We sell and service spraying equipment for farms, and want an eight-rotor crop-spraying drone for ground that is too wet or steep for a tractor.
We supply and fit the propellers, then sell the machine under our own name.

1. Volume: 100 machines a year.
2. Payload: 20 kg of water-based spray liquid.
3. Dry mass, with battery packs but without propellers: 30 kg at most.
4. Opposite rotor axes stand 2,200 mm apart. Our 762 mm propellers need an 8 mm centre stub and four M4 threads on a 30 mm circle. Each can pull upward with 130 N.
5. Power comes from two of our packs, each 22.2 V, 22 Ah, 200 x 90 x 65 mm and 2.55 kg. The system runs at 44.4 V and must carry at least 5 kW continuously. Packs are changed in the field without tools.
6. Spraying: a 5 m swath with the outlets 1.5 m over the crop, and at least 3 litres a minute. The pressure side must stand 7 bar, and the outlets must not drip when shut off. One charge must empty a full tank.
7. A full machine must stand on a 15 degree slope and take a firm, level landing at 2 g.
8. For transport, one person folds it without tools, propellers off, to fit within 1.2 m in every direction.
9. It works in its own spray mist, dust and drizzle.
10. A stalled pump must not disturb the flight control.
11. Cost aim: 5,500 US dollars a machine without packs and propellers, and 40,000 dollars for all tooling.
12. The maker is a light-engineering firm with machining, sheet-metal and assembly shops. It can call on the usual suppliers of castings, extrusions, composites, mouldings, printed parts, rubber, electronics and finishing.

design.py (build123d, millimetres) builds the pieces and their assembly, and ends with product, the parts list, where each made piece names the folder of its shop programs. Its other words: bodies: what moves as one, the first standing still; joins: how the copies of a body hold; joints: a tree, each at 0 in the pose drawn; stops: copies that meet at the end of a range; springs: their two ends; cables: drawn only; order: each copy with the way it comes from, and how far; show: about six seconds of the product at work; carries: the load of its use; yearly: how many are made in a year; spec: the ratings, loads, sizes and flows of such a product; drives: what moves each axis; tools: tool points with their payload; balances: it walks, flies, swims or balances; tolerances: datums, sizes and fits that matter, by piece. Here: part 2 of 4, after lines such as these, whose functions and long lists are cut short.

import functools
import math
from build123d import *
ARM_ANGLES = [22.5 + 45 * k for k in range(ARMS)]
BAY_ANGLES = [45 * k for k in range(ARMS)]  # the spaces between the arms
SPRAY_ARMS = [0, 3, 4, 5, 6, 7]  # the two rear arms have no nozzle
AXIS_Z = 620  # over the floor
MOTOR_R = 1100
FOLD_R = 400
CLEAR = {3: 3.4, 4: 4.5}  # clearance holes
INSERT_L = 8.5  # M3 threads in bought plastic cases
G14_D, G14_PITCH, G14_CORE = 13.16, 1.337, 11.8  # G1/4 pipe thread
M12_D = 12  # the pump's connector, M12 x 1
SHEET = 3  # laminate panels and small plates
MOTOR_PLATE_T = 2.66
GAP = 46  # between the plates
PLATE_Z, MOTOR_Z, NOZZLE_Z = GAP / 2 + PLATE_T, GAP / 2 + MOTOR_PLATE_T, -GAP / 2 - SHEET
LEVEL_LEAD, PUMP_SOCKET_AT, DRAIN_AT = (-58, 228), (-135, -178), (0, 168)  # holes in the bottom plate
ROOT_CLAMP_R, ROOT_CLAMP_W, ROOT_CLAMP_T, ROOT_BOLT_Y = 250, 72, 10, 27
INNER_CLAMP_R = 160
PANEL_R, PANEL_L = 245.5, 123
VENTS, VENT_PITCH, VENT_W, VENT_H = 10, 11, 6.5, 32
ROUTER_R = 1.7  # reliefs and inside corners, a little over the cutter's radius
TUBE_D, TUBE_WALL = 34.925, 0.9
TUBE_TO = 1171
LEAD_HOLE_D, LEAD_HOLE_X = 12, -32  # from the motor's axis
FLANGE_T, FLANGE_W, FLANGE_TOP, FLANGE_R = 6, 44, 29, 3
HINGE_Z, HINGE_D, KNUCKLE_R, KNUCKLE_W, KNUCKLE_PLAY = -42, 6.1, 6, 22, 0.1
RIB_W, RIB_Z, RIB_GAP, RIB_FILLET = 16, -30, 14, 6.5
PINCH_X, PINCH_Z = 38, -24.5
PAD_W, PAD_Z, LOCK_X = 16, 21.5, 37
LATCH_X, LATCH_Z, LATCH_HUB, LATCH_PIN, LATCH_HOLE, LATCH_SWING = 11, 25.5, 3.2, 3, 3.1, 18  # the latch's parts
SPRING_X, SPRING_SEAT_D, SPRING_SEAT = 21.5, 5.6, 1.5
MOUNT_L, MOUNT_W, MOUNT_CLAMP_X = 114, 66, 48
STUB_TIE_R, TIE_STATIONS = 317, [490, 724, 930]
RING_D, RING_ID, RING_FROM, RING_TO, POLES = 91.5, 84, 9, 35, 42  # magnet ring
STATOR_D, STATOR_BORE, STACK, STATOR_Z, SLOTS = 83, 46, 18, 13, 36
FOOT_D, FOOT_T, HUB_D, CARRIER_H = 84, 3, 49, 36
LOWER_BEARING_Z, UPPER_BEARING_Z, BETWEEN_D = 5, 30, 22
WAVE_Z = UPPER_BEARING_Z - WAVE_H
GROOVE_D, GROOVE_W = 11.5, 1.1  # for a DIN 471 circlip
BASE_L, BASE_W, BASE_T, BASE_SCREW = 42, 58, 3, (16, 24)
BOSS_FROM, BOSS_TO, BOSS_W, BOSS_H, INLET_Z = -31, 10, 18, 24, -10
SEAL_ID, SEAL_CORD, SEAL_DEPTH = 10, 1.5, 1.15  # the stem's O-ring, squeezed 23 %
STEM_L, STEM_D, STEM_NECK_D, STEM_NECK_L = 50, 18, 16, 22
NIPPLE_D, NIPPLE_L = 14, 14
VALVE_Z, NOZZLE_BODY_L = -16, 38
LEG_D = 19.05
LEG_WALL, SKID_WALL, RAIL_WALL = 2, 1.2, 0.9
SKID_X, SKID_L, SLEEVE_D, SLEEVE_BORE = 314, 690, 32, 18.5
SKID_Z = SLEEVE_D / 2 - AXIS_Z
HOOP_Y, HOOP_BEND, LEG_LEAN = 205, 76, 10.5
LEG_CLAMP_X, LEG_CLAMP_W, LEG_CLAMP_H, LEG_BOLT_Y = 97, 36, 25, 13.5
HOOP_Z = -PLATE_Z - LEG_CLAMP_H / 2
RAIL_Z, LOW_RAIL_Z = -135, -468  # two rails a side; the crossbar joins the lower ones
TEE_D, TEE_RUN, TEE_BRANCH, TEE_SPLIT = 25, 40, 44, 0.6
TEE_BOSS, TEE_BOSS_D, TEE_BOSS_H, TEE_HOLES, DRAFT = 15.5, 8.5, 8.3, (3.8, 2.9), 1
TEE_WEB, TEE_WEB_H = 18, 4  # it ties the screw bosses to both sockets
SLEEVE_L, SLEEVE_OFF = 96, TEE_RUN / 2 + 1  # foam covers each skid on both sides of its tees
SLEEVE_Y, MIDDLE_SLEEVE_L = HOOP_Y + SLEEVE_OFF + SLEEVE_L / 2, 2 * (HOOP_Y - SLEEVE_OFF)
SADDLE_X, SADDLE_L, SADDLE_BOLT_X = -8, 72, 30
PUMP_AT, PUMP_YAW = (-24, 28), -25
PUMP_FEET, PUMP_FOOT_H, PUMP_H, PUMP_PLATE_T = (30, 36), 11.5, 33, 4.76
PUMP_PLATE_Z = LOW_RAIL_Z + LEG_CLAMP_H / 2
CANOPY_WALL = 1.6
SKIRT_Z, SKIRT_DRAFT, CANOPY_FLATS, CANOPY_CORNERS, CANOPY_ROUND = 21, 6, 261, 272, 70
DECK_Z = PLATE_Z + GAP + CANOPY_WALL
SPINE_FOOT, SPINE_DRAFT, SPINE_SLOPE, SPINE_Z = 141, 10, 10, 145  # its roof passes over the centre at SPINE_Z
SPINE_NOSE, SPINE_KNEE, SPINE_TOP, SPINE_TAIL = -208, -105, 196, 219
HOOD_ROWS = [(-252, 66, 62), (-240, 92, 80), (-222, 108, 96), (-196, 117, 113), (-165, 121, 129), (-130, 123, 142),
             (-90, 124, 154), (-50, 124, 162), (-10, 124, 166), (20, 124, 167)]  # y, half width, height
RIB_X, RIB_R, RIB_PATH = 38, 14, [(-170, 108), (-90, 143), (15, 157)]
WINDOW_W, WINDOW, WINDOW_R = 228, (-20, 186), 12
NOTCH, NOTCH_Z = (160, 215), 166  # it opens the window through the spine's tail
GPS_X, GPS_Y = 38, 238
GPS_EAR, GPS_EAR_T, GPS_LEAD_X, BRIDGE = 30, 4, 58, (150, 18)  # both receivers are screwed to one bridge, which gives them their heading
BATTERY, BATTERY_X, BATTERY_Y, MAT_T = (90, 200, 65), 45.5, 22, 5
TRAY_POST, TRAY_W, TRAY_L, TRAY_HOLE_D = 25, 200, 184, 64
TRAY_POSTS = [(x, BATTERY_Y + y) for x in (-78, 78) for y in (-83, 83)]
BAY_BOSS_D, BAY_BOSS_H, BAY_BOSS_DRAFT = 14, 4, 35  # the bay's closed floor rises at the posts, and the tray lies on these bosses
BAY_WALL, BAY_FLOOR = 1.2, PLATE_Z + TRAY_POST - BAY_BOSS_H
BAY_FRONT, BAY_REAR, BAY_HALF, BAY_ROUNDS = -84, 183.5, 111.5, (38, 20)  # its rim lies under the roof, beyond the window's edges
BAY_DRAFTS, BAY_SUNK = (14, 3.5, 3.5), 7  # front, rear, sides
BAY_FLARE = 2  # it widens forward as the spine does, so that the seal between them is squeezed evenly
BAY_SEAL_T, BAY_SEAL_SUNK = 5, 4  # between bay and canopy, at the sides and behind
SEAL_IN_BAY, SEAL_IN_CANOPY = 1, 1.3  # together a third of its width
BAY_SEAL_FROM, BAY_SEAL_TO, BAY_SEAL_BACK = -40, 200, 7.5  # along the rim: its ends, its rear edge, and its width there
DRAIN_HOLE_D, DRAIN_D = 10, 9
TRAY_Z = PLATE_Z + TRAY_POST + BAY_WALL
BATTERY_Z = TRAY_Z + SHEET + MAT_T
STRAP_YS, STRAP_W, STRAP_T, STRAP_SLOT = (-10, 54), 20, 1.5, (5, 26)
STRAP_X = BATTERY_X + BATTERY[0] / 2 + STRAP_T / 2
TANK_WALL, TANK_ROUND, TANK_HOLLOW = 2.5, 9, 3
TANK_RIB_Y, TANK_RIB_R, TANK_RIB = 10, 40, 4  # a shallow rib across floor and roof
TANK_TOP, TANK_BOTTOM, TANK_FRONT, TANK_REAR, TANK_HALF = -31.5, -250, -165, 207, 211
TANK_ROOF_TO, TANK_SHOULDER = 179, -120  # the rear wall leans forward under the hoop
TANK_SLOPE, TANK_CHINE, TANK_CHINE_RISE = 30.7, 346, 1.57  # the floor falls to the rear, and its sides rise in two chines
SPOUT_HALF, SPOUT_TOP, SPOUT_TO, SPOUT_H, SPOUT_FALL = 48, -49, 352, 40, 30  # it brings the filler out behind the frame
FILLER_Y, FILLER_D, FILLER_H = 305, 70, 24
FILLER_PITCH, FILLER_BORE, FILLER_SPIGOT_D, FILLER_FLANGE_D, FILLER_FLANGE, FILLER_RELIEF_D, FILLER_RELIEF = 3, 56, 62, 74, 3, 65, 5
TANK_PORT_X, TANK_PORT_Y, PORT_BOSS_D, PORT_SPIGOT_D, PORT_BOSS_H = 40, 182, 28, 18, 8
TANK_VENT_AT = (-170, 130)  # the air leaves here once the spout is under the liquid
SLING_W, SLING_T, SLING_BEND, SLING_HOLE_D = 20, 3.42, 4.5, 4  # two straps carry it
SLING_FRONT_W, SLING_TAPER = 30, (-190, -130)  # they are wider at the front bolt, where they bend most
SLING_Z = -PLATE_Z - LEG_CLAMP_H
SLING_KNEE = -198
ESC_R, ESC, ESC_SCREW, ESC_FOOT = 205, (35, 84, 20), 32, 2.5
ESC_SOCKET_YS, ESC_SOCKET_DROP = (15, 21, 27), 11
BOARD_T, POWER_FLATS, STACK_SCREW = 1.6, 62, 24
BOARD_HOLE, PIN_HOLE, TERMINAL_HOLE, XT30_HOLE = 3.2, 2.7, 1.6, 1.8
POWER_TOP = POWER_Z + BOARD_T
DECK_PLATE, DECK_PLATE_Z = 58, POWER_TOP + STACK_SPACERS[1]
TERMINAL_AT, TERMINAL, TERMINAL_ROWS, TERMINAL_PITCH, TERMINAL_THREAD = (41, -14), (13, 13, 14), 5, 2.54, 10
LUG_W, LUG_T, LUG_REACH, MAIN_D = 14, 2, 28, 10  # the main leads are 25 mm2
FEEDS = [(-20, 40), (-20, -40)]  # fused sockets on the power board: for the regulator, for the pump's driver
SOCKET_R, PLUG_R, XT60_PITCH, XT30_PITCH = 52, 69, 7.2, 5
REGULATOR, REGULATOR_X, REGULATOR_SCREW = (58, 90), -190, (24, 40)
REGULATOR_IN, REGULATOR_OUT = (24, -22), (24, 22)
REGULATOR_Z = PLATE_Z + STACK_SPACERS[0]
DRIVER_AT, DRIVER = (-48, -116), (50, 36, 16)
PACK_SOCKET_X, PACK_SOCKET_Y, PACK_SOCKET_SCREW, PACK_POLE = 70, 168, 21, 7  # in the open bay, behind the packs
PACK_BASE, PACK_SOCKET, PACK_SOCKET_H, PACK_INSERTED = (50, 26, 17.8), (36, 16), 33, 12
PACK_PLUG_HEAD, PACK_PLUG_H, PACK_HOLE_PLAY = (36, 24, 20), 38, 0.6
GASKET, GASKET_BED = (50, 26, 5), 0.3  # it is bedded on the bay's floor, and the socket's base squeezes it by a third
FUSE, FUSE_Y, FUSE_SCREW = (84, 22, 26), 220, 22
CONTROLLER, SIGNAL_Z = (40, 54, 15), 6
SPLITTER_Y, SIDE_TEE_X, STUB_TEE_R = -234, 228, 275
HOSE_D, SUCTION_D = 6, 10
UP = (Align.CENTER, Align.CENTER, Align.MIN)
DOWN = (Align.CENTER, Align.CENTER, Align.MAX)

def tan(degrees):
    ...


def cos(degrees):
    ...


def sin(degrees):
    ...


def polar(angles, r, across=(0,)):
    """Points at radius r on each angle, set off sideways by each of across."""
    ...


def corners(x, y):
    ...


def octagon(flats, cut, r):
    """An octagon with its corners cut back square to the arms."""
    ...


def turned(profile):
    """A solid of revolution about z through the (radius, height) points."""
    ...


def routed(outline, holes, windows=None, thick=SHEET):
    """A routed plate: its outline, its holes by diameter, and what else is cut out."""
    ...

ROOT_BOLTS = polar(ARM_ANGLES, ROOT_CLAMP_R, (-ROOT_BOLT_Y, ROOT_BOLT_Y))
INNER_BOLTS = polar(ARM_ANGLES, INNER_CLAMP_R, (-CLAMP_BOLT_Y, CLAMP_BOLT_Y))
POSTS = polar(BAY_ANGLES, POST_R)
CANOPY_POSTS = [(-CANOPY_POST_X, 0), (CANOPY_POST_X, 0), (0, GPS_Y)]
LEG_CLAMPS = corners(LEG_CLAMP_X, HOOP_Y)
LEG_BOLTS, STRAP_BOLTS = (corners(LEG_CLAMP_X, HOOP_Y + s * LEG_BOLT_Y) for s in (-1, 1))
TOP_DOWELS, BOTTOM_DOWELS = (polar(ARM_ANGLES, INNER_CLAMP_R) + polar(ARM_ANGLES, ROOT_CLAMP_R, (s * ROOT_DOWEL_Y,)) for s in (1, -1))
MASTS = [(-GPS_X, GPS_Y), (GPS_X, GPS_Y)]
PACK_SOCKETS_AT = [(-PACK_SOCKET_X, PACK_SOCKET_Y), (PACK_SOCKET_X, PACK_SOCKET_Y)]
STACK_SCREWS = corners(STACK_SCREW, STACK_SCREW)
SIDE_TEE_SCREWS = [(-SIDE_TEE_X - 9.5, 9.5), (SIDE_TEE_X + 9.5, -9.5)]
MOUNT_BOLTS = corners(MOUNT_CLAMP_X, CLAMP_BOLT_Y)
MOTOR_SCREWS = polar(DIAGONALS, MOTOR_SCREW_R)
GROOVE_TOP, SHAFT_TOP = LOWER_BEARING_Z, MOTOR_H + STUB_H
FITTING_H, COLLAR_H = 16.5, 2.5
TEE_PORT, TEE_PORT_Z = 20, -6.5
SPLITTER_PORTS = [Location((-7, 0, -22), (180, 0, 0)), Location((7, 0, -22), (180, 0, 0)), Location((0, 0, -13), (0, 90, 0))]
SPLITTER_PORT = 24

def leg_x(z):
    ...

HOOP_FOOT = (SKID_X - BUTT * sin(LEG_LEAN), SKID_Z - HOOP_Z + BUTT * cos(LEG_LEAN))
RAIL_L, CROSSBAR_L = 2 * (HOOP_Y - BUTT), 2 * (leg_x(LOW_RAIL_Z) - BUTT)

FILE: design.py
def make_hoop():
    x, z = HOOP_FOOT
    with BuildPart() as hoop:
        with BuildLine(Plane.XZ) as path:
            FilletPolyline((-x, z), (-leg_x(HOOP_Z), 0), (leg_x(HOOP_Z), 0), (x, z), radius=HOOP_BEND)
        with BuildSketch(Plane((-x, 0, z), z_dir=(sin(LEG_LEAN), 0, cos(LEG_LEAN)))):
            Circle(LEG_D / 2)
            Circle(LEG_D / 2 - LEG_WALL, mode=Mode.SUBTRACT)
        sweep(path=path.wire())
    return hoop.part


def straight(outer, inner, length):
    """A tube along y, about its middle."""
    with BuildPart() as tube:
        with BuildSketch(Plane.XZ):
            Circle(outer / 2)
            Circle(inner / 2, mode=Mode.SUBTRACT)
        extrude(amount=length / 2, both=True)
    return tube.part


def make_skid():
    return straight(LEG_D, LEG_D - 2 * SKID_WALL, SKID_L)


def make_side_rail():
    return straight(LEG_D, LEG_D - 2 * RAIL_WALL, RAIL_L)


def make_crossbar():
    return straight(LEG_D, LEG_D - 2 * RAIL_WALL, CROSSBAR_L)


def make_skid_sleeve():
    return straight(SLEEVE_D, SLEEVE_BORE, SLEEVE_L)


def make_middle_sleeve():
    return straight(SLEEVE_D, SLEEVE_BORE, MIDDLE_SLEEVE_L)


def make_skid_cap():
    return turned([(0, 0), (SLEEVE_BORE / 2, 0), (SLEEVE_BORE / 2, -20), (11.5, -20), (11.5, 1), (10.5, 3.5), (8, 5), (0, 5)])


def tee_shape(hollow):
    """The run along x and the branch along +y, as whole cylinders with square ends, not yet split or drafted."""
    d, reach = (LEG_D, 5) if hollow else (TEE_D, 0)
    with BuildPart() as tee:
        Cylinder(d / 2, TEE_RUN + 2 * reach, rotation=(0, 90, 0))
        with Locations(Rot(-90, 0, 0)):
            Cylinder(d / 2 - (0 if hollow else 0.05), TEE_BRANCH + reach, align=UP)
    return tee.part


def make_tee_half():
    """Two of these, one turned over about the branch, make a tee: each screw passes one and cuts its thread in the other."""
    with BuildPart() as half:
        add(tee_shape(hollow=False))
        with Locations((-TEE_BOSS, TEE_BOSS), (TEE_BOSS, TEE_BOSS)):
            Cone(TEE_BOSS_D / 2, TEE_BOSS_D / 2 - TEE_BOSS_H * tan(DRAFT), TEE_BOSS_H, align=UP)
        with BuildSketch():
            Rectangle(2 * TEE_WEB, TEE_WEB, align=(Align.CENTER, Align.MIN))
        extrude(amount=TEE_WEB_H, taper=DRAFT)
        with BuildSketch(Plane.XY.offset(TEE_SPLIT / 2)):
            with Locations((0, -TEE_D)):
                Rectangle(TEE_RUN, TEE_D + TEE_BRANCH, align=(Align.CENTER, Align.MIN))
        extrude(amount=TEE_D, taper=DRAFT, mode=Mode.INTERSECT)
        add(tee_shape(hollow=True), mode=Mode.SUBTRACT)
        for side, d in zip((1, -1), TEE_HOLES):
            with Locations((side * TEE_BOSS, TEE_BOSS)):
                Cylinder(d / 2, TEE_D, align=UP, mode=Mode.SUBTRACT)
    return half.part


PUMP_BOLTS = [(SADDLE_X + x, y) for x, y in corners(SADDLE_BOLT_X, LEG_BOLT_Y)]
PUMP_SCREWS = [(PUMP_AT[0] + u * cos(PUMP_YAW) - v * sin(PUMP_YAW), PUMP_AT[1] + u * sin(PUMP_YAW) + v * cos(PUMP_YAW)) for u, v in corners(*PUMP_FEET)]


def pump_plate_outline():
    with BuildSketch() as outline:
        with Locations((SADDLE_X, 0)):
            RectangleRounded(SADDLE_L, LEG_CLAMP_W + 2, 3)
        with Locations(Location(PUMP_AT, PUMP_YAW)):
            Rectangle(2 * PUMP_FEET[0], 30)
            with GridLocations(2 * PUMP_FEET[0], 0, 2, 1):
                SlotCenterToCenter(2 * PUMP_FEET[1], 14, rotation=90)
        offset(amount=3)  # rounds the inside corners
        offset(amount=-3)
    return outline.sketch


def make_pump_plate():
    with BuildPart() as plate:
        extrude(pump_plate_outline(), amount=PUMP_PLATE_T)
        with Locations(*PUMP_BOLTS, *PUMP_SCREWS):
            Cylinder(3 / 2, PUMP_PLATE_T, align=UP, mode=Mode.SUBTRACT)  # M3
    return plate.part


# The pump is one bought unit. Its shaft lies along x.
PUMP_CAN_D, PUMP_CAN_L, PUMP_SPIGOT_D, PUMP_PORT_X, PUMP_PORT_Y = 50, 84, 42, 76, 42


def make_pump_motor():
    r, end = PUMP_CAN_D / 2, PUMP_CAN_L / 2
    with BuildPart() as can:
        with Locations(Rot(0, 90, 0)):
            add(turned([(0, -end - 5), (8, -end - 5), (9, -end), (r - 1, -end), (r + 1, -end + 2), (r + 1, -end + 5), (r, -end + 5), (r, end - 6), (r + 1.5, end - 6), (r + 1.5, end),
                        (PUMP_SPIGOT_D / 2, end), (PUMP_SPIGOT_D / 2, end - 3), (3.02, end - 3), (3.02, end - 8), (20, end - 8), (20, -end + 6), (3.02, -end + 6), (3.02, -end - 1), (0, -end - 1)]))
    return can.part


def make_pump_rotor():
    end = PUMP_CAN_L / 2
    with BuildPart() as rotor:
        with Locations(Rot(0, 90, 0)):
            add(turned([(0, -end - 0.9), (3, -end - 0.9), (3, -32), (7, -32), (7, -22), (19.5, -22), (19.5, 26), (3, 26), (3, end + 14), (0, end + 14)]))
        with Locations(Location((end + 8, 0, 1.5), (0, 90, 0))):
            Cylinder(10, 8)  # eccentric, which works the diaphragm
    return rotor.part


def make_pump_head():
    end = PUMP_CAN_L / 2
    with BuildPart() as head:
        for start, length, w, h, r in ((end, 22, 52, 52, 14), (end + 22, 5, 58, 56, 6), (end + 27, 22, 50, 50, 6), (end + 49, 28, 30, 34, 4)):
            with BuildSketch(Plane.YZ.offset(start)):
                RectangleRounded(w, h, r)
            extrude(amount=length)
        with Locations(*[Location((end + 27, y, z), (0, 90, 0)) for y, z in corners(24, 23) + [(0, 24), (0, -24)]]):
            Cylinder(4, 25, align=UP)  # screw bosses
        with Locations(Location((PUMP_PORT_X, 0, 0), (90, 0, 0))):
            Cylinder(8, 2 * PUMP_PORT_Y)
            Cylinder(SUCTION_D / 2 + 0.1, PUMP_PORT_Y, align=DOWN, mode=Mode.SUBTRACT)  # push-in ports
            Cylinder(HOSE_D / 2 + 0.1, PUMP_PORT_Y, align=UP, mode=Mode.SUBTRACT)
        with Locations(Location((end - 3, 0, 0), (0, 90, 0))):
            Cylinder(PUMP_SPIGOT_D / 2, 3, align=UP)
            Cylinder(14, 19, align=UP, mode=Mode.SUBTRACT)
    return head.part


def make_pump_foot():
    with BuildPart() as foot:
        with Locations((0, 0, -PUMP_H + 10)):
            Box(2 * PUMP_FEET[0], 26, 8)
        with BuildSketch(Plane.XY.offset(-PUMP_H + 6)):
            with GridLocations(2 * PUMP_FEET[0], 0, 2, 1):
                SlotCenterToCenter(2 * PUMP_FEET[1], 12, rotation=90)
        extrude(amount=3)
        with Locations(*[(u, v, -PUMP_H) for u, v in corners(*PUMP_FEET)]):
            Cylinder(7, PUMP_FOOT_H, align=UP)
            Cylinder(CLEAR[3] / 2, PUMP_FOOT_H, align=UP, mode=Mode.SUBTRACT)
        Cylinder(PUMP_CAN_D / 2, PUMP_CAN_L, rotation=(0, 90, 0), mode=Mode.SUBTRACT)
    return foot.part


# ================================================================ canopy and battery bay

def roof_z(y):
    return SPINE_Z + y * tan(SPINE_SLOPE)


def hood_section(y, half, top, base=40, full=4.2):
    """A full, rounded arch across the hood."""
    quarter = [(half * cos(a) ** (2 / full), (top - base) * sin(a) ** (2 / full)) for a in (0, 2, 8, 18, 31, 45, 59, 72, 83)]
    steps = [0, 2, 3.3, 4.3, 5.2, 6, 6.9, 8, 9.5]
    points = [(x, y, base + z) for x, z in quarter + [(0, top - base)] + [(-x, z) for x, z in quarter[::-1]]]
    arch = Edge.make_spline(points, parameters=steps + [12] + [24 - s for s in steps[::-1]])
    return Face(Wire([arch, Edge.make_line(points[-1], points[0])]))


def spine_body(inset):
    with BuildPart() as spine:
        with BuildSketch(Plane.YZ) as side:
            Polygon((SPINE_TAIL, 60), (SPINE_TOP, roof_z(SPINE_TOP)), (SPINE_KNEE, roof_z(SPINE_KNEE)), (SPINE_NOSE, 60), align=None)
            fillet(side.vertices().sort_by(Axis.Y)[-2], 260)
            if inset:
                offset(amount=-inset, kind=Kind.INTERSECTION)
        extrude(amount=2 * SPINE_FOOT, both=True)
        low, high = (SPINE_FOOT - inset / cos(SPINE_DRAFT) - (z - DECK_Z) * tan(SPINE_DRAFT) for z in (50, 200))
        with BuildSketch(Plane.XZ):
            Polygon((-low, 50), (low, 50), (high, 200), (-high, 200), align=None)
        extrude(amount=CANOPY_FLATS, both=True, mode=Mode.INTERSECT)
        fillet([e for e in spine.edges() if e.center().Z > 70 and (abs(e.center().X) > 1 or e.center().Y > 100)], 10 - inset)
    return spine.part


@functools.cache
def canopy_body(inset, bottom):
    """The canopy as a solid, set in by inset: the deck with its skirt, the wedge-shaped spine, and the ribbed hood."""
    deck_z, shrink = DECK_Z - inset, inset + (bottom - SKIRT_Z) * tan(SKIRT_DRAFT)
    with BuildPart() as hood:
        sections = []
        for k, (y, half, top) in enumerate(HOOD_ROWS):
            a, b = HOOD_ROWS[max(k - 1, 0)], HOOD_ROWS[min(k + 1, len(HOOD_ROWS) - 1)]
            across, up = (0.88 * inset * math.hypot(1, (b[i] - a[i]) / (b[0] - a[0])) for i in (1, 2))  # 0.88 evens out crown and shoulders
            sections.append(hood_section(y, half - across, top - up))
        loft(sections)
        for x in (-RIB_X, RIB_X):
            path = Edge.make_three_point_arc(*[(x, y, z) for y, z in RIB_PATH])
            sweep(Plane(path @ 0, z_dir=path % 0) * Face(Wire.make_circle(RIB_R - inset)), path)
        split(bisect_by=Plane((0, WINDOW[0] + 10 - inset, 170), z_dir=(0, -1, -0.5)))
    with BuildPart() as body:
        extrude(Plane.XY.offset(bottom) * octagon(CANOPY_FLATS - shrink, CANOPY_CORNERS - shrink, CANOPY_ROUND - shrink), amount=deck_z - bottom, taper=SKIRT_DRAFT)
        fillet(body.edges().group_by(Axis.Z)[-1], 6 - inset)
        add(spine_body(inset))
        deck = body.faces().filter_by(Plane.XY).sort_by(Axis.Z)[-1]
        fillet(deck.inner_wires()[0].edges(), 10 + inset)
        add(hood.part)
    return body.part


def window_outline(front, rear):
    with BuildSketch() as outline:
        with Locations((0, front)):
            RectangleRounded(WINDOW_W, rear - front, WINDOW_R, align=(Align.CENTER, Align.MIN))
    return outline.sketch


GPS_LEADS = [(-GPS_LEAD_X, GPS_Y), (GPS_LEAD_X, GPS_Y)]
GPS_SCREWS = [(x + s * GPS_EAR, y) for x, y in MASTS for s in (-1, 1)]


def make_canopy():
    with BuildPart() as canopy:
        add(canopy_body(0, SKIRT_Z))
        add(canopy_body(CANOPY_WALL, SKIRT_Z - 10), mode=Mode.SUBTRACT)
        for ends, floor in ((WINDOW, DECK_Z + 20), (NOTCH, NOTCH_Z)):
            extrude(Plane.XY.offset(floor) * window_outline(*ends), amount=150, mode=Mode.SUBTRACT)
        for d, points in ((CLEAR[3], CANOPY_POSTS), (LEAD_HOLE_D, MASTS + GPS_LEADS)):
            with Locations(*[(x, y, DECK_Z) for x, y in points]):
                Cylinder(d / 2, 10, mode=Mode.SUBTRACT)
    return canopy.part


def make_receiver_bridge():
    return routed(Pos(0, GPS_Y) * RectangleRounded(*BRIDGE, 5), {CLEAR[4]: MASTS, CLEAR[3]: GPS_SCREWS})


BAY_RIM = Location((0, 0, SPINE_Z - BAY_SUNK), (SPINE_SLOPE, 0, 0))  # the bay is drawn from its rim, which follows the spine's roof


def bay_half(y, z):
    return BAY_HALF + (BAY_REAR - y) * tan(BAY_FLARE) + (z - BAY_FLOOR) * tan(BAY_DRAFTS[2])


@functools.cache
def bay_body(inset):
    """The bay as a solid that runs on above its rim, in the frame's coordinates."""
    front, rear, _ = BAY_DRAFTS
    with BuildPart() as body:
        for z in (BAY_FLOOR + inset, 210):
            rise = z - BAY_FLOOR
            y0, y1 = BAY_FRONT - rise * tan(front) + inset / cos(front), BAY_REAR + rise * tan(rear) - inset / cos(rear)
            with BuildSketch(Plane.XY.offset(z)):
                Polygon(*[(s * (bay_half(y, z) - inset), y) for s, y in ((-1, y0), (1, y0), (1, y1), (-1, y1))], align=None)
        loft(ruled=True)
        uprights = body.edges().group_by(Axis.Z)[1].sort_by(Axis.Y)
        for edges, r in zip((uprights[:2], uprights[2:]), BAY_ROUNDS):
            fillet(edges, r - inset)
        fillet(body.edges().group_by(Axis.Z)[0], 6 - inset)
        top = BAY_BOSS_D / 2 + inset * tan(45 - BAY_BOSS_DRAFT / 2)
        with Locations(*[(x, y, BAY_FLOOR + inset) for x, y in TRAY_POSTS]):
            Cone(top + BAY_BOSS_H * tan(BAY_BOSS_DRAFT), top, BAY_BOSS_H, align=UP, mode=Mode.SUBTRACT)
    return body.part


def socket_opening():
    with BuildSketch() as opening:
        RectangleRounded(PACK_SOCKET[0] + 2 * PACK_HOLE_PLAY, PACK_SOCKET[1] + 2 * PACK_HOLE_PLAY, ROUTER_R)
    return opening.sketch


def socket_openings():
    with BuildSketch() as openings:
        with Locations(*PACK_SOCKETS_AT):
            add(socket_opening())
    return openings.sketch


def strap_slots():
    with BuildSketch() as slots:
        with Locations(*[(s * STRAP_X, y) for s in (-1, 1) for y in STRAP_YS]):
            SlotOverall(STRAP_SLOT[1], STRAP_SLOT[0], rotation=90)
    return slots.sketch


def make_battery_bay():
    with BuildPart() as level:
        add(bay_body(0))
        add(bay_body(BAY_WALL), mode=Mode.SUBTRACT)
        extrude(Plane.XY.offset(BAY_FLOOR) * socket_openings(), amount=BAY_WALL, mode=Mode.SUBTRACT)
        with Locations(*[(x, y, TRAY_Z) for x, y in TRAY_POSTS]):
            Cylinder(CLEAR[4] / 2, 10, mode=Mode.SUBTRACT)
        with Locations((*DRAIN_AT, BAY_FLOOR)):
            Cylinder(DRAIN_HOLE_D / 2, 10, mode=Mode.SUBTRACT)
    with BuildPart() as bay:
        add(BAY_RIM.inverse() * level.part)
        Box(600, 600, 300, align=DOWN, mode=Mode.INTERSECT)
    return bay.part


def bay_seal_outline():
    """A horseshoe under the bay's rim, drawn into the bay on one side and into the canopy's spine on the other."""
    along = lambda y: (BAY_RIM * Pos(0, y, -BAY_SEAL_SUNK)).position
    spine = lambda y: SPINE_FOOT - CANOPY_WALL - (along(y).Z - DECK_Z) * tan(SPINE_DRAFT) + SEAL_IN_CANOPY
    bay = lambda y: bay_half(along(y).Y, along(y).Z) - SEAL_IN_BAY
    inner = BAY_SEAL_TO - BAY_SEAL_BACK
    right = [(spine(BAY_SEAL_TO), BAY_SEAL_TO), (spine(BAY_SEAL_FROM), BAY_SEAL_FROM), (bay(BAY_SEAL_FROM), BAY_SEAL_FROM), (bay(inner), inner)]
    with BuildSketch() as outline:
        Polygon(*[(-x, y) for x, y in right], *right[::-1], align=None)
        for y, r in ((BAY_SEAL_TO, 10 - CANOPY_WALL + SEAL_IN_CANOPY), (inner, BAY_ROUNDS[1] - SEAL_IN_BAY)):
            fillet([v for v in outline.vertices() if abs(v.Y - y) < 0.01], r)
    return outline.sketch


def make_bay_seal():
    return routed(bay_seal_outline(), {}, thick=BAY_SEAL_T)


def make_socket_gasket():
    return routed(RectangleRounded(*GASKET[:2], PAD_ROUND), {}, socket_opening(), GASKET[2])


def make_drain():
    """A grommet in the bay's floor, whose tail leads out through the bottom plate."""
    r, bore, length = DRAIN_D / 2, DRAIN_D / 2 - 1.2, BAY_FLOOR + PLATE_Z + 3
    neck = DRAIN_HOLE_D / 2 + 0.15
    return turned([(bore, BAY_WALL), (neck + 1, BAY_WALL + 0.8), (neck + 2.3, BAY_WALL), (neck, BAY_WALL), (neck, -2), (r, -5), (r, -length), (bore, -length)])


def make_battery_tray():
    outline = Pos(0, BATTERY_Y) * RectangleRounded(TRAY_W, TRAY_L, 12)
    return routed(outline, {CLEAR[4]: TRAY_POSTS, TRAY_HOLE_D: [(x, BATTERY_Y + y) for x, y in corners(BATTERY_X - 2, 40)]}, strap_slots())


def pad(w, length, t):
    with BuildPart() as part:
        with BuildSketch():
            RectangleRounded(w, length, PAD_ROUND)
        extrude(amount=t)
    return part.part


PAD_ROUND = 4
MAT, TANK_PAD, CONTROLLER_PAD = (176, 150, MAT_T), (40, 200, 10), (34, 44, 3)  # the mat lies between the tray's screws, and the straps squeeze the tank into its pads


def make_battery_mat():
    return pad(*MAT)


def make_tank_pad():
    return pad(*TANK_PAD)


def make_controller_pad():
    return pad(*CONTROLLER_PAD)


def block(size, r):
    with BuildPart() as part:
        Box(*size, align=UP)
        fillet(part.edges(), r)
    return part.part


def make_battery_strap():
    inside, top, bottom = STRAP_X - STRAP_T / 2, BATTERY_Z + BATTERY[2], TRAY_Z
    with BuildPart() as strap:
        with BuildSketch(Plane.XZ):
            with Locations((0, (top + bottom) / 2)):
                RectangleRounded(2 * (inside + STRAP_T), top - bottom + 2 * STRAP_T, 4 + STRAP_T)
                RectangleRounded(2 * inside, top - bottom, 4, mode=Mode.SUBTRACT)
        extrude(amount=STRAP_W / 2, both=True)
    return strap.part


# ================================================================ tank

TANK_KNEE_Y = SLING_KNEE + (SLING_Z - TANK_BOTTOM) / tan(TANK_SLOPE)
TANK_PORTS = [(-TANK_PORT_X, TANK_PORT_Y), (TANK_PORT_X, TANK_PORT_Y)]


def sharp(solid, edge):
    normals = [face.normal_at(edge @ 0.5) for face in solid.faces() if edge in face.edges()]
    return normals[0].get_angle(normals[-1]) > 5


def tank_blank(profile, half, inset):
    """A side view drawn across, set in by inset."""
    with BuildPart() as blank:
        with BuildSketch(Plane.YZ):
            Polygon(*profile, align=None)
            if inset:
                offset(amount=-inset, kind=Kind.INTERSECTION)
        extrude(amount=half - inset, both=True)
    return blank.part


@functools.cache
def tank_body(inset):
    """The hull with its sloping floor and chines, and the spout behind it."""
    floor_z = lambda y: SLING_Z - (y - SLING_KNEE) * tan(TANK_SLOPE)
    with BuildPart() as spout:
        root, sill = TANK_ROOF_TO - 2 * TANK_ROUND, SPOUT_TOP - SPOUT_H
        add(tank_blank([(root, sill - (SPOUT_TO - root) * tan(SPOUT_FALL)), (SPOUT_TO, sill), (SPOUT_TO, SPOUT_TOP), (root, SPOUT_TOP)], SPOUT_HALF, inset))
        fillet(spout.edges(), TANK_ROUND - inset)
    with BuildPart() as tank:
        add(tank_blank([(TANK_FRONT, floor_z(TANK_FRONT)), (TANK_KNEE_Y, TANK_BOTTOM), (TANK_REAR, TANK_BOTTOM), (TANK_REAR, TANK_SHOULDER), (TANK_ROOF_TO, TANK_TOP),
                        (TANK_FRONT, TANK_TOP)], TANK_HALF, inset))
        for side in (-1, 1):
            inward = Vector(-side, 1, TANK_CHINE_RISE).normalized()
            split(bisect_by=Plane(Vector(side * TANK_CHINE, 0, -PLATE_Z) + inward * inset, z_dir=inward))
        fillet(tank.edges(), TANK_ROUND - inset)
        add(spout.part)
        fillet([e for e in tank.edges() if sharp(tank.part, e)], TANK_HOLLOW + inset)
        off = TANK_RIB_R - TANK_RIB
        with Locations((0, TANK_RIB_Y, TANK_TOP + off), (0, TANK_RIB_Y, floor_z(TANK_RIB_Y) - off / cos(TANK_SLOPE))):
            Cylinder(TANK_RIB_R + inset, 3 * TANK_HALF, rotation=(0, 90, 0), mode=Mode.SUBTRACT)
    return tank.part


def make_tank():
    with BuildPart() as tank:
        add(tank_body(0))
        add(tank_body(TANK_WALL), mode=Mode.SUBTRACT)
        with Locations((0, FILLER_Y, SPOUT_TOP)):
            Cylinder(FILLER_SPIGOT_D / 2, 4 * TANK_WALL, mode=Mode.SUBTRACT)
        with Locations(*[(x, y, TANK_BOTTOM) for x, y in TANK_PORTS], (*TANK_VENT_AT, TANK_TOP)):
            Cylinder(PORT_SPIGOT_D / 2, 4 * TANK_WALL, mode=Mode.SUBTRACT)
    return tank.part


PORT_SPIGOT = [(PORT_SPIGOT_D / 2 - 0.5, TANK_WALL), (PORT_SPIGOT_D / 2, TANK_WALL - 0.5), (PORT_SPIGOT_D / 2, 0), (PORT_BOSS_D / 2, 0)]
PORT_BOSS = [(PORT_BOSS_D / 2 - 1, -PORT_BOSS_H), (PORT_BOSS_D / 2, 1 - PORT_BOSS_H)]


def make_tank_port():
    """Spin-welded into the tank's floor, with a G1/4 thread."""
    return turned([(G14_D / 2, TANK_WALL)] + PORT_SPIGOT + PORT_BOSS[::-1] + [(G14_D / 2, -PORT_BOSS_H)])


FILLER_TIP = [(FILLER_D / 2 - 2, FILLER_H), (FILLER_D / 2, FILLER_H - 2)]
FILLER_SPIGOT = [(FILLER_SPIGOT_D / 2 - 0.5, -TANK_WALL), (FILLER_SPIGOT_D / 2, 0.5 - TANK_WALL), (FILLER_SPIGOT_D / 2, 0), (FILLER_FLANGE_D / 2, 0)]


def make_filler_neck():
    """Spin-welded into the spout's top, with the thread for the cap."""
    start, end = FILLER_FLANGE, FILLER_FLANGE + FILLER_RELIEF
    relief = [(FILLER_D / 2, end), (FILLER_RELIEF_D / 2, end), (FILLER_RELIEF_D / 2, start), (FILLER_FLANGE_D / 2, start)]
    return turned([(FILLER_BORE / 2, FILLER_H)] + FILLER_TIP + relief + FILLER_SPIGOT[::-1] + [(FILLER_BORE / 2, -TANK_WALL)])


def make_tank_cap():
    with BuildPart() as cap:
        add(turned([(0.75, 0), (FILLER_D / 2, 0), (FILLER_D / 2, -16), (FILLER_D / 2 + 3, -16), (FILLER_D / 2 + 3, 2), (FILLER_D / 2 + 1, 4), (0.75, 4)]))  # vented
        with Locations((0, 0, -16)), PolarLocations(FILLER_D / 2 + 3, 12):
            Cylinder(2, 17, align=UP)
    return cap.part


def make_tank_vent():
    """Bought: its float shuts it when the liquid comes up."""
    neck = PORT_SPIGOT_D / 2 + 0.15
    return turned([(0, 4.5), (9, 4.5), (12, 2), (12, 0), (neck, 0), (neck, -4), (8, -6), (8, -16), (0, -16)])


ELBOW_Z, ELBOW_REACH = 16.5, 27


def make_outlet_elbow():
    with BuildPart() as elbow:
        Cylinder(G14_D / 2, 7, align=DOWN)
        with BuildSketch():
            RegularPolygon(16 / 2, 6, major_radius=False)
        extrude(amount=5.5)
        Cylinder(7.5, ELBOW_Z, align=UP)
        with Locations(Location((0, 0, ELBOW_Z), (0, 90, 0))):
            add(turned([(0, -9), (6, -9), (9, -6), (9, ELBOW_REACH), (0, ELBOW_REACH)]))
            Cylinder(SUCTION_D / 2 + 0.1, ELBOW_REACH, align=UP, mode=Mode.SUBTRACT)
        with Locations((0, 0, ELBOW_Z)):
            Cylinder(3.5, 30, align=DOWN, mode=Mode.SUBTRACT)
    return elbow.part


def make_level_sensor():
    with BuildPart() as sensor:
        add(turned([(0, -16), (4, -11), (4, -9), (G14_D / 2, -9), (G14_D / 2, 0), (5, 0), (5, 14), (0, 14)]))
        with BuildSketch():
            RegularPolygon(17 / 2, 6, major_radius=False)
        extrude(amount=6)
    return sensor.part


SLING_END = HOOP_Y + LEG_BOLT_Y + 10
SLING_PATH = [(-SLING_END, SLING_Z), (SLING_KNEE, SLING_Z), (TANK_KNEE_Y, TANK_BOTTOM), (TANK_REAR, TANK_BOTTOM), (TANK_REAR, SLING_Z), (SLING_END, SLING_Z)]
SLING_RADII = [SLING_BEND + SLING_T, TANK_ROUND, TANK_ROUND, SLING_BEND + SLING_T]  # of its upper face
SLING_HOLES = sorted({y for _, y in STRAP_BOLTS})  # it hangs on the leg clamps' outer bolts; the inner ones keep the legs on without it


def make_tank_strap():
    t, half = SLING_T, tan(TANK_SLOPE / 2)
    under = [(y + dy, z - t) for (y, z), dy in zip(SLING_PATH, (0, -t * half, -t * half, t, t, 0))]
    with BuildPart() as strap:
        with BuildSketch(Plane.YZ) as side:
            Polygon(*under, *SLING_PATH[::-1], align=None)
            for points, change in ((SLING_PATH, (0, 0, 0, 0)), (under, (-t, t, t, -t))):
                for point, r, more in zip(points[1:-1], SLING_RADII, change):
                    fillet([v for v in side.vertices() if math.dist((v.X, v.Y), point) < 0.01], r + more)
        extrude(amount=SLING_FRONT_W / 2, both=True)
        with BuildSketch():
            edge = list(zip((SLING_FRONT_W, SLING_FRONT_W, SLING_W, SLING_W), (-SLING_END, *SLING_TAPER, SLING_END)))
            Polygon(*[(w / 2, y) for w, y in edge], *[(-w / 2, y) for w, y in edge[::-1]], align=None)
        extrude(amount=TANK_BOTTOM - 2 * t, mode=Mode.INTERSECT)
        with Locations(*[(0, y, SLING_Z) for y in SLING_HOLES]):
            Cylinder(SLING_HOLE_D / 2, 4 * t, mode=Mode.SUBTRACT)
    return strap.part


# ================================================================ electronics

TERMINALS = [(s * TERMINAL_AT[0], TERMINAL_AT[1]) for s in (1, -1)]  # plus first
TERMINAL_PINS = [tuple(place.position)[:2] for place in GridLocations(TERMINAL_PITCH, TERMINAL_PITCH, TERMINAL_ROWS, TERMINAL_ROWS)]
FEED_PINS = [(x + s * XT30_PITCH / 2, y) for x, y in FEEDS for s in (-1, 1)]
INLET_PINS = [(REGULATOR_IN[0], REGULATOR_IN[1] + s * XT30_PITCH / 2) for s in (1, -1)]
SOCKET_PINS = polar(BAY_ANGLES, SOCKET_R + 1.6, (-XT60_PITCH / 2, XT60_PITCH / 2))


def make_power_board():
    outline = RegularPolygon(POWER_FLATS, 8, major_radius=False, rotation=22.5)
    holes = {BOARD_HOLE: STACK_SCREWS, TERMINAL_HOLE: [(x + u, y + v) for x, y in TERMINALS for u, v in TERMINAL_PINS], XT30_HOLE: FEED_PINS, PIN_HOLE: SOCKET_PINS}
    return routed(outline, holes, thick=BOARD_T)


def make_regulator_board():
    return routed(Rectangle(*REGULATOR), {BOARD_HOLE: corners(*REGULATOR_SCREW), XT30_HOLE: INLET_PINS}, thick=BOARD_T)


def make_controller_deck():
    return routed(RectangleRounded(DECK_PLATE, DECK_PLATE, 5), {CLEAR[3]: STACK_SCREWS})


def make_speed_controller():
    """It hangs under the top plate by two feet."""
    with BuildPart() as esc:
        with Locations((0, 0, -ESC_FOOT)):
            Box(*ESC, align=DOWN)
        fillet(esc.edges().filter_by(Axis.Z), 3)
        with Locations((0, 0, -ESC_FOOT - ESC[2])), GridLocations(0, 7, 1, 10):
            Box(ESC[0], 4, 5, align=UP, mode=Mode.SUBTRACT)  # fins, in line with the vents
        with Locations((0, -ESC_SCREW), (0, ESC_SCREW)):
            Cylinder(4, ESC_FOOT, align=DOWN)
            Cylinder(3 / 2, 6, align=DOWN, mode=Mode.SUBTRACT)  # M3
        with Locations(*[(-ESC[0] / 2, y, -ESC_SOCKET_DROP) for y in ESC_SOCKET_YS]):
            Cylinder(3.5 / 2, 8, rotation=(0, 90, 0), mode=Mode.SUBTRACT)  # for the motor's bullet plugs
    return esc.part


def make_fuse_holder():
    with BuildPart() as holder:
        Box(*FUSE, align=UP)
        fillet(holder.edges().filter_by(Axis.Z), 3)
        chamfer(holder.edges().group_by(Axis.Z)[-1], 2)  # its cover lifts off
        with Locations((-FUSE_SCREW, 0), (FUSE_SCREW, 0)):
            Cylinder(3 / 2, INSERT_L, align=UP, mode=Mode.SUBTRACT)  # M3
    return holder.part


def keyed(w, h, length, start=0):
    """The shell of a connector along x, flat on z = 0, with one side keyed by two chamfers."""
    with BuildPart() as shell:
        with BuildSketch(Plane.YZ.offset(start)) as section:
            Rectangle(w, h, align=(Align.CENTER, Align.MIN))
            chamfer(section.vertices().group_by(Axis.X)[0], h / 4)
        extrude(amount=length)
    return shell.part


def socket_room(w, h, depth):
    """What a plug's nose goes into, behind a mouth on x = 0."""
    return Pos(0, 0, 1) * keyed(w - 2, h - 2, depth, -depth)


def make_socket(w, h, length, depth=8):
    with BuildPart() as socket:
        add(keyed(w, h, length))
        with Locations((length, 0, 0)):
            add(socket_room(w, h, depth), mode=Mode.SUBTRACT)
    return socket.part


def make_plug(w, h, length, depth=8):
    with BuildPart() as plug:
        add(keyed(w, h, length))
        with Locations((0, 0, 0.98)):
            add(keyed(w - 1.96, h - 1.96, depth, -depth))  # a tight push fit
    return plug.part

def upright(h, turn=0):
    """Stands a connector of thickness h on z = 0, about its middle, with its width along y before the turn."""
    return Rot(0, 0, turn) * Pos(h / 2, 0, 0) * Rot(0, -90, 0)


XT60, XT30, XH, SIGNAL = (15.5, 8.2), (10.2, 5.2), (12.4, 5.8), (8, 5)  # widths and thicknesses of the connectors
XT60_PLUG_L, XT30_SOCKET_L, XT30_PLUG_L, XH_SOCKET_L, XH_PLUG_L, SIGNAL_PLUG_L, SHORT_NOSE = 14, 11, 8, 7, 4, 5, 4
SIGNAL_PORTS = [Rot(0, 0, 90 * k) * Pos(CONTROLLER[k % 2] / 2, n * (12, 9)[k % 2], SIGNAL_Z - SIGNAL[1] / 2) for k in range(4) for n in (-1.5, -0.5, 0.5, 1.5)]
DRIVER_PORT = Rot(0, 0, 180) * Pos(DRIVER[0] / 2, 0, DRIVER[2] / 2 - XT30[1] / 2)


def make_flight_controller():
    with BuildPart() as case:
        Box(*CONTROLLER, align=UP)
        fillet(case.edges().filter_by(Axis.Z), 3)
        with Locations(*SIGNAL_PORTS):
            add(socket_room(*SIGNAL, SHORT_NOSE), mode=Mode.SUBTRACT)
    return case.part


def make_pump_driver():
    with BuildPart() as case:
        add(block(DRIVER, 2))
        with Locations(DRIVER_PORT):
            add(socket_room(*XT30, 8), mode=Mode.SUBTRACT)
    return case.part


def make_battery_socket():
    """Its base stands on the top plate, its keyed neck through the bay's floor."""
    with BuildPart() as socket:
        Box(*PACK_BASE, align=UP)
        fillet(socket.edges().filter_by(Axis.Z), 3)
        with Locations(upright(PACK_SOCKET[1], 90)):
            add(make_socket(*PACK_SOCKET, PACK_SOCKET_H, PACK_INSERTED))
        with GridLocations(2 * PACK_SOCKET_SCREW, 0, 2, 1):
            Cylinder(3 / 2, INSERT_L, align=UP, mode=Mode.SUBTRACT)  # M3
    return socket.part


def make_battery_plug():
    """The leads leave one end of its head, which is the grip."""
    neck = PACK_PLUG_H - PACK_PLUG_HEAD[2]
    with BuildPart() as plug:
        with Locations((0, 0, neck)):
            add(block(PACK_PLUG_HEAD, 1.5))
        with Locations(upright(PACK_SOCKET[1], 90)):
            add(make_plug(*PACK_SOCKET, neck + 2, PACK_INSERTED))
    return plug.part


def make_main_terminal():
    with BuildPart() as terminal:
        Box(*TERMINAL, align=UP)
        with Locations((0, 0, TERMINAL[2])):
            Cylinder(6 / 2, TERMINAL_THREAD, align=DOWN, mode=Mode.SUBTRACT)  # M6
    return terminal.part


def make_main_lug():
    """A crimped cable lug, whose barrel points to +y."""
    with BuildPart() as lug:
        with BuildSketch():
            with Locations((0, LUG_W / 4)):
                SlotCenterToCenter(LUG_W / 2, LUG_W, rotation=90)
            Circle(6.4 / 2, mode=Mode.SUBTRACT)
        extrude(amount=LUG_T)
        with Locations(Location((0, LUG_REACH, MAIN_D / 2), (90, 0, 0))):
            Cylinder(MAIN_D / 2 - 0.2, LUG_REACH - LUG_W * 0.75, align=UP)
    return lug.part


M12_FLANGE, M12_NOSE_D, M12_NOSE, M12_THREAD, M12_PLUG_L = 4, 8, 8, 9, 36


def m12_nose(grow):
    with BuildPart() as nose:
        Cylinder(M12_NOSE_D / 2 + grow, M12_NOSE, align=UP)
        with Locations((M12_NOSE_D / 2 + grow, 0, 0)):
            Box(2, M12_NOSE_D, M12_NOSE, align=UP, mode=Mode.SUBTRACT)  # its key
    return nose.part


def make_pump_socket():
    """A panel socket: its flange lies under z = 0, its thread above."""
    with BuildPart() as socket:
        add(turned([(0, -M12_FLANGE), (8.5, -M12_FLANGE), (8.5, 0), (M12_D / 2, 0), (M12_D / 2, M12_THREAD), (0, M12_THREAD)]))
        with Locations((0, 0, -M12_FLANGE)):
            add(m12_nose(0), mode=Mode.SUBTRACT)
    return socket.part


def make_pump_plug():
    with BuildPart() as plug:
        add(turned([(0, 0), (7.5, 0), (7.5, -12), (6.5, -13), (6.5, -26), (4, -M12_PLUG_L), (0, -M12_PLUG_L)]))
        add(m12_nose(0.02))
    return plug.part


def make_gps():
    with BuildPart() as puck:
        add(turned([(0, 3), (5, 3), (5, 0), (23, 0), (26, 3), (26, 9), (22, 13), (12, 15), (0, 15.5)]))
        with BuildSketch():
            with GridLocations(2 * (GPS_EAR - 4), 0, 2, 1):
                SlotCenterToCenter(8, 8)
            with GridLocations(2 * GPS_EAR, 0, 2, 1):
                Circle(CLEAR[3] / 2, mode=Mode.SUBTRACT)
        extrude(amount=GPS_EAR_T)
    return puck.part


def make_aerial():
    """A whip on its bulkhead socket, whose thread points to -z."""
    return turned([(0, -9), (3, -9), (3, 0), (5, 0), (5, 14), (6, 16), (6, 42), (3.6, 62), (3.2, 111), (2, 113), (0, 113)])


def make_lamp():
    return turned([(0, -12), (3, -12), (3, 0), (5, 0), (5, 1.5), (3, 2.5), (2, 4.5), (0, 5)])


# ================================================================ standard fasteners

def socket_screw(d, length):
    """ISO 4762"""
    head, key = {3: (5.5, 2.5), 4: (7, 3), 6: (10, 5)}[d]
    with BuildPart() as screw:
        add(turned([(0, -length), (0.39 * d, -length), (d / 2, 0.12 * d - length), (d / 2, 0), (head / 2, 0), (head / 2, 0.9 * d), (0.45 * head, d), (0, d)]))
        with BuildSketch(Plane.XY.offset(d)):
            RegularPolygon(key / 2, 6, major_radius=False)
        extrude(amount=-0.55 * d, mode=Mode.SUBTRACT)
    return screw.part


def button_screw(d, length):
    """ISO 7380"""
    head, high, key = {3: (5.7, 1.65, 2), 4: (7.6, 2.2, 2.5)}[d]
    with BuildPart() as screw:
        add(turned([(0, -length), (0.39 * d, -length), (d / 2, 0.12 * d - length), (d / 2, 0), (head / 2, 0), (head / 2, 0.15 * high), (0.42 * head, 0.55 * high), (0.22 * head, high), (0, high)]))
        with BuildSketch(Plane.XY.offset(high)):
            RegularPolygon(key / 2, 6, major_radius=False)
        extrude(amount=-0.6 * high, mode=Mode.SUBTRACT)
    return screw.part


def make_tee_screw():
    with BuildPart() as screw:
        add(turned([(0, -16), (0.35, -16), (1.75, -13.2), (1.75, 0), (3.3, 0), (3.3, 1.7), (2.25, 2.9), (0, 2.9)]))
        with Locations((0, 0, 2.9)), PolarLocations(0, 2, angular_range=180):
            Box(3.6, 0.8, 3, mode=Mode.SUBTRACT)
    return screw.part


def nut(d, flats, high, insert=0):
    with BuildPart() as part:
        with BuildSketch():
            RegularPolygon(flats / 2, 6, major_radius=False)
        extrude(amount=high)
        if insert:
            with Locations((0, 0, high)):
                Cone(0.47 * flats, 0.4 * flats, insert, align=UP)
        Cylinder(d / 2, high + insert, align=UP, mode=Mode.SUBTRACT)
    return part.part


def lock_nut(d):
    """ISO 10511"""
    return nut(d, *{3: (5.5, 2.4, 1.6), 4: (7, 3.2, 1.8), 5: (8, 4.7, 1.5)}[d])


HINGE_SHOULDER, WASHER_T = 45, 0.5


def make_hinge_screw():
    """ISO 7379; the shoulder's end lies on z = 0."""
    with BuildPart() as screw:
        add(turned([(0, -9.5), (2, -9.5), (2.5, -9), (2.5, 0), (2.8, 0), (3, 0.2), (3, HINGE_SHOULDER), (5, HINGE_SHOULDER), (5, HINGE_SHOULDER + 4.1),
                    (4.6, HINGE_SHOULDER + 4.5), (0, HINGE_SHOULDER + 4.5)]))
        with BuildSketch(Plane.XY.offset(HINGE_SHOULDER + 4.5)):
            RegularPolygon(3 / 2, 6, major_radius=False)
        extrude(amount=-2.4, mode=Mode.SUBTRACT)
    return screw.part


def dowel(d, length):
    """ISO 8734; its head lies on z = 0."""
    r = d / 2
    return turned([(0, -length), (r - 0.3, -length), (r, 0.3 - length), (r, -0.3), (r - 0.3, 0), (0, 0)])


def make_thumb_screw():
    return turned([(0, -8), (1.2, -8), (1.5, -7.7), (1.5, 0), (3, 0), (3, 5), (5.7, 5), (6, 5.3), (6, 7.2), (5.7, 7.5), (0, 7.5)])


# ================================================================ where each copy stands

FRAME = Pos(0, 0, AXIS_Z)
OVER = Rot(180, 0, 0)  # upside down
ABOUT = Rot(0, 0, 180)
ARM = [FRAME * Rot(0, 0, a) for a in ARM_ANGLES]
BAY = [FRAME * Rot(0, 0, a) for a in BAY_ANGLES]
JOINT = [a * Pos(FOLD_R, 0, 0) for a in ARM]
MOUNT = [a * Pos(MOTOR_R, 0, 0) for a in ARM]
MOTOR = [m * Pos(0, 0, MOTOR_Z) for m in MOUNT]
NOZZLE = [MOUNT[k] * Pos(0, 0, NOZZLE_Z) for k in SPRAY_ARMS]
CAPS = [nozzle * Pos(0, 0, -BOSS_H - STEM_L - NOZZLE_BODY_L) for nozzle in NOZZLE]
PUMP = FRAME * Pos(*PUMP_AT, PUMP_PLATE_Z + PUMP_PLATE_T + PUMP_H) * Rot(0, 0, PUMP_YAW)
INLET = Location((BOSS_FROM, 0, INLET_Z), (0, -90, 0))
FITTING = INLET * Pos(0, 0, NIPPLE_L)
SPLITTER = FRAME * Pos(0, SPLITTER_Y, -PLATE_Z)
FRONT_ARMS, SIDE_ARMS = [5, 6], [0, 3, 4, 7]
STUB_TEES = [ARM[k] * Pos(STUB_TEE_R, 0, TEE_PORT_Z - TUBE_D / 2) for k in FRONT_ARMS]
SIDE_TEES = [FRAME * Rot(0, 0, a) * Pos(SIDE_TEE_X, 0, TEE_PORT_Z - PLATE_Z) for a in (180, 0)]
PACK_SOCKETS = [FRAME * Pos(x, y, PLATE_Z) * Rot(0, 0, a) for (x, y), a in zip(PACK_SOCKETS_AT, (0, 180))]  # x points inward
CONTROLLER_AT = FRAME * Pos(0, 0, DECK_PLATE_Z + SHEET + CONTROLLER_PAD[2])
REGULATOR_TOP = FRAME * Pos(REGULATOR_X, 0, REGULATOR_Z + BOARD_T)
XT30_SOCKETS = [FRAME * Pos(x, y, POWER_TOP) * upright(XT30[1], 90) for x, y in FEEDS] + [REGULATOR_TOP * Pos(*REGULATOR_IN) * upright(XT30[1])]
XH_SOCKET = REGULATOR_TOP * Pos(*REGULATOR_OUT) * upright(XH[1])
DRIVER_ON = FRAME * Pos(*DRIVER_AT, PLATE_Z)
PUMP_SOCKET = FRAME * Pos(*PUMP_SOCKET_AT, -PLATE_Z)
VENT_END = (VENTS - 1) * VENT_PITCH / 2
AERIAL = BAY[4] * Location((PANEL_R + SHEET / 2, VENT_END, -4), (0, 90, 0))
LAMP = BAY[6] * Location((PANEL_R + SHEET / 2, VENT_END, -10), (0, 90, 0))
RADIO_AT, RECEIVER_AT, RADIO, RECEIVER = (0, -202), (200, 0), (54, 32, 14), (26, 44, 12)


def tee_at(origin, run, branch):
    return FRAME * Plane(origin, x_dir=run, z_dir=Vector(run).cross(Vector(branch))).location


LEG_WAY = {s: (-s * sin(LEG_LEAN), 0, cos(LEG_LEAN)) for s in (-1, 1)}
RAIL_ZS = (RAIL_Z, LOW_RAIL_Z)
TEES = ([tee_at((s * leg_x(z), e * HOOP_Y, z), LEG_WAY[s], (0, -e, 0)) for z in RAIL_ZS for s in (-1, 1) for e in (-1, 1)]
        + [tee_at((s * leg_x(LOW_RAIL_Z), 0, LOW_RAIL_Z), (0, 1, 0), (-s, 0, 0)) for s in (-1, 1)]
        + [tee_at((s * SKID_X, e * HOOP_Y, SKID_Z), (0, 1, 0), LEG_WAY[s]) for s in (-1, 1) for e in (-1, 1)])

LEAD_TIE_ZS, LEAD_TIE_X = (-106, -320, -436), -160  # the pump's lead: three ties on the left front leg, one on the crossbar
LEAD_TIES = ([FRAME * Plane((-leg_x(z), -HOOP_Y, z), x_dir=LEG_WAY[-1], z_dir=(-cos(LEG_LEAN), 0, sin(LEG_LEAN))).location for z in LEAD_TIE_ZS]
             + [FRAME * Pos(LEAD_TIE_X, 0, LOW_RAIL_Z) * OVER])


def each(places, *moves):
    return [p * m for p in places for m in moves]


def at(points, z, turn=Rot(0, 0, 0)):
    return [Pos(x, y, z) * turn for x, y in points]


def halves(*places):
    return each(places, OVER, Pos(0, 0, 0))  # the lower half first


def on_frame(points, z, turn=Rot(0, 0, 0)):
    return each([FRAME], *at(points, z, turn))


BOTH_HALVES = [ABOUT, Pos(0, 0, 0)]  # of a joint: the inner, then the outer
PLACES = {
    "Bottom plate": on_frame([(0, 0)], -PLATE_Z),
    "Top plate": on_frame([(0, 0)], GAP / 2),
    "Vent panel": each(BAY, Plane.YZ.offset(PANEL_R - SHEET / 2).location),
    "Root clamp": each(ARM, Pos(ROOT_CLAMP_R, 0, 0) * OVER),
    "Root cap": each(ARM, Pos(ROOT_CLAMP_R, 0, 0)),
    "Inner clamp": each(ARM, Pos(INNER_CLAMP_R, 0, 0) * OVER),
    "Inner cap": each(ARM, Pos(INNER_CLAMP_R, 0, 0)),
    "Root bolt": on_frame(ROOT_BOLTS, -PLATE_Z, OVER),
    "Root screw": on_frame(ROOT_BOLTS, PLATE_Z),
    "Inner bolt": on_frame(INNER_BOLTS, -PLATE_Z, OVER),
    "Inner screw": on_frame(INNER_BOLTS, PLATE_Z),
    "Clamp dowel": on_frame(BOTTOM_DOWELS, -PLATE_Z, OVER) + on_frame(TOP_DOWELS, PLATE_Z),
    "Hatch rim": on_frame([(0, 0)], PLATE_Z),
    "Post": on_frame(POSTS, -GAP / 2) + on_frame(CANOPY_POSTS, PLATE_Z),
    "Post screw": on_frame(POSTS, -PLATE_Z, OVER) + on_frame(POSTS, PLATE_Z) + on_frame(CANOPY_POSTS, GAP / 2, OVER),
    "Stub tube": each(JOINT, ABOUT * Pos(FLANGE_T, 0, 0)),
    "Inner joint": each(JOINT, ABOUT),
    "Outer joint": JOINT,
    "Hinge screw": each(JOINT, Location((0, FLANGE_W / 2 - HINGE_SHOULDER, HINGE_Z), (-90, 0, 0))),
    "Hinge nut": each(JOINT, Location((0, FLANGE_W / 2 - HINGE_SHOULDER, HINGE_Z), (90, 0, 0))),
    "Pinch screw": each(each(JOINT, *BOTH_HALVES), Location((PINCH_X, RIB_W / 2, PINCH_Z), (-90, 0, 0))),
    "Lock screw": each(each(JOINT, *BOTH_HALVES), Pos(LOCK_X, 0, PAD_Z)),
    "Latch": JOINT,
    "Latch pin": each(JOINT, Location((LATCH_X, -PAD_W / 2, LATCH_Z), (90, 0, 0))),
    "Latch spring": each(JOINT, Pos(SPRING_X, 0, PAD_Z - SPRING_SEAT)),
    "Arm tube": each(JOINT, Pos(FLANGE_T, 0, 0)),
    "Arm plug": each(ARM, Location((TUBE_TO, 0, 0), (0, 90, 0))),
    "Mount clamp": each(MOUNT, *halves(Pos(-MOUNT_CLAMP_X, 0, 0), Pos(MOUNT_CLAMP_X, 0, 0))),
    "Motor plate": each(MOUNT, Pos(0, 0, GAP / 2)),
    "Lower plate": each(MOUNT, Pos(0, 0, NOZZLE_Z)),
    "Mount dowel": each(MOUNT, Pos(MOUNT_CLAMP_X, 0, NOZZLE_Z) * OVER),
    "Mount bolt": each(MOUNT, *at(MOUNT_BOLTS, MOTOR_Z)),
    "Mount nut": each(MOUNT, *at(MOUNT_BOLTS, NOZZLE_Z, OVER)),
    "Carrier": MOTOR,
    "Motor screw": each(MOTOR, *at(MOTOR_SCREWS, -MOTOR_PLATE_T, OVER)),
    "Lead sleeve": each(MOTOR, Pos(LEAD_HOLE_X, 0, FOOT_T)),
    "Stator": each(MOTOR, Pos(0, 0, STATOR_Z)),
    "Bearing outer ring": each(MOTOR, Pos(0, 0, LOWER_BEARING_Z), Pos(0, 0, UPPER_BEARING_Z)),
    "Bearing inner ring": each(MOTOR, Pos(0, 0, LOWER_BEARING_Z), Pos(0, 0, UPPER_BEARING_Z)),
    "Wave washer": each(MOTOR, Pos(0, 0, WAVE_Z)),
    "Bell": MOTOR,
    "Magnet ring": each(MOTOR, Pos(0, 0, RING_FROM)),
    "Motor shaft": MOTOR,
    "Circlip": each(MOTOR, Pos(0, 0, GROOVE_TOP - GROOVE_W + 0.05)),
    "Nozzle base": NOZZLE,
    "Nozzle screw": each(NOZZLE, *at(corners(*BASE_SCREW), SHEET)),
    "Nozzle nut": each(NOZZLE, *at(corners(*BASE_SCREW), -BASE_T, OVER)),
    "Nozzle stem": each(NOZZLE, Pos(0, 0, -BOSS_H)),
    "Stem seal": each(NOZZLE, Pos(0, 0, SEAL_DEPTH / 2 - BOSS_H)),
    "Nozzle body": each(NOZZLE, Pos(0, 0, -BOSS_H - STEM_L)),
    "Nozzle cap": CAPS,
    "Nozzle tip": [Pos(cap.position) for cap in CAPS],  # every fan lies across the line of flight
    "Inlet nipple": each(NOZZLE, INLET),
    "Inlet fitting": each(NOZZLE, FITTING),
    "Inlet collar": each(NOZZLE, FITTING * Pos(0, 0, FITTING_H)),
    "Hose tie": each([ARM[k] for k in SPRAY_ARMS], *[Pos(r, 0, 0) for r in TIE_STATIONS]),
    "Splitter": [SPLITTER],
    "Splitter collar": each(each([SPLITTER], *SPLITTER_PORTS), Pos(0, 0, SPLITTER_PORT)),
    "Splitter screw": on_frame([(0, SPLITTER_Y)], -GAP / 2),
    "Hose tee": STUB_TEES + SIDE_TEES,
    "Tee tie": [ARM[k] * Pos(STUB_TEE_R + 17, 0, 0) for k in FRONT_ARMS],
    "Stub tie": [ARM[k] * Pos(STUB_TIE_R, 0, 0) for k in SIDE_ARMS],
    "Lead tie": LEAD_TIES,
    "Hose tee screw": on_frame(SIDE_TEE_SCREWS, -GAP / 2),
    "Hose tee nut": on_frame(SIDE_TEE_SCREWS, 2 * TEE_PORT_Z - PLATE_Z, OVER),
    "Hoop": on_frame([(0, -HOOP_Y), (0, HOOP_Y)], HOOP_Z),
    "Leg seat": on_frame(LEG_CLAMPS, HOOP_Z),
    "Leg clamp": on_frame(LEG_CLAMPS, HOOP_Z, OVER),
    "Seat screw": on_frame(LEG_BOLTS + STRAP_BOLTS, -GAP / 2),
    "Leg bolt": on_frame(LEG_BOLTS, SLING_Z, OVER),
    "Strap washer": on_frame(STRAP_BOLTS, SLING_Z - SLING_T, OVER),
    "Strap bolt": on_frame(STRAP_BOLTS, SLING_Z - SLING_T - WASHER_T, OVER),
    "Skid": on_frame([(-SKID_X, 0), (SKID_X, 0)], SKID_Z),
    "Skid sleeve": on_frame(corners(SKID_X, SLEEVE_Y), SKID_Z),
    "Middle sleeve": on_frame([(-SKID_X, 0), (SKID_X, 0)], SKID_Z),
    "Skid cap": [FRAME * Location((x, y, SKID_Z), (math.copysign(90, -y), 0, 0)) for x, y in corners(SKID_X, SKID_L / 2)],
    "Side rail": [FRAME * Pos(s * leg_x(z), 0, z) for z in RAIL_ZS for s in (-1, 1)],
    "Crossbar": on_frame([(0, 0)], LOW_RAIL_Z, Rot(0, 0, 90)),
    "Tee half": each(TEES, Pos(0, 0, 0), Rot(0, 180, 0)),
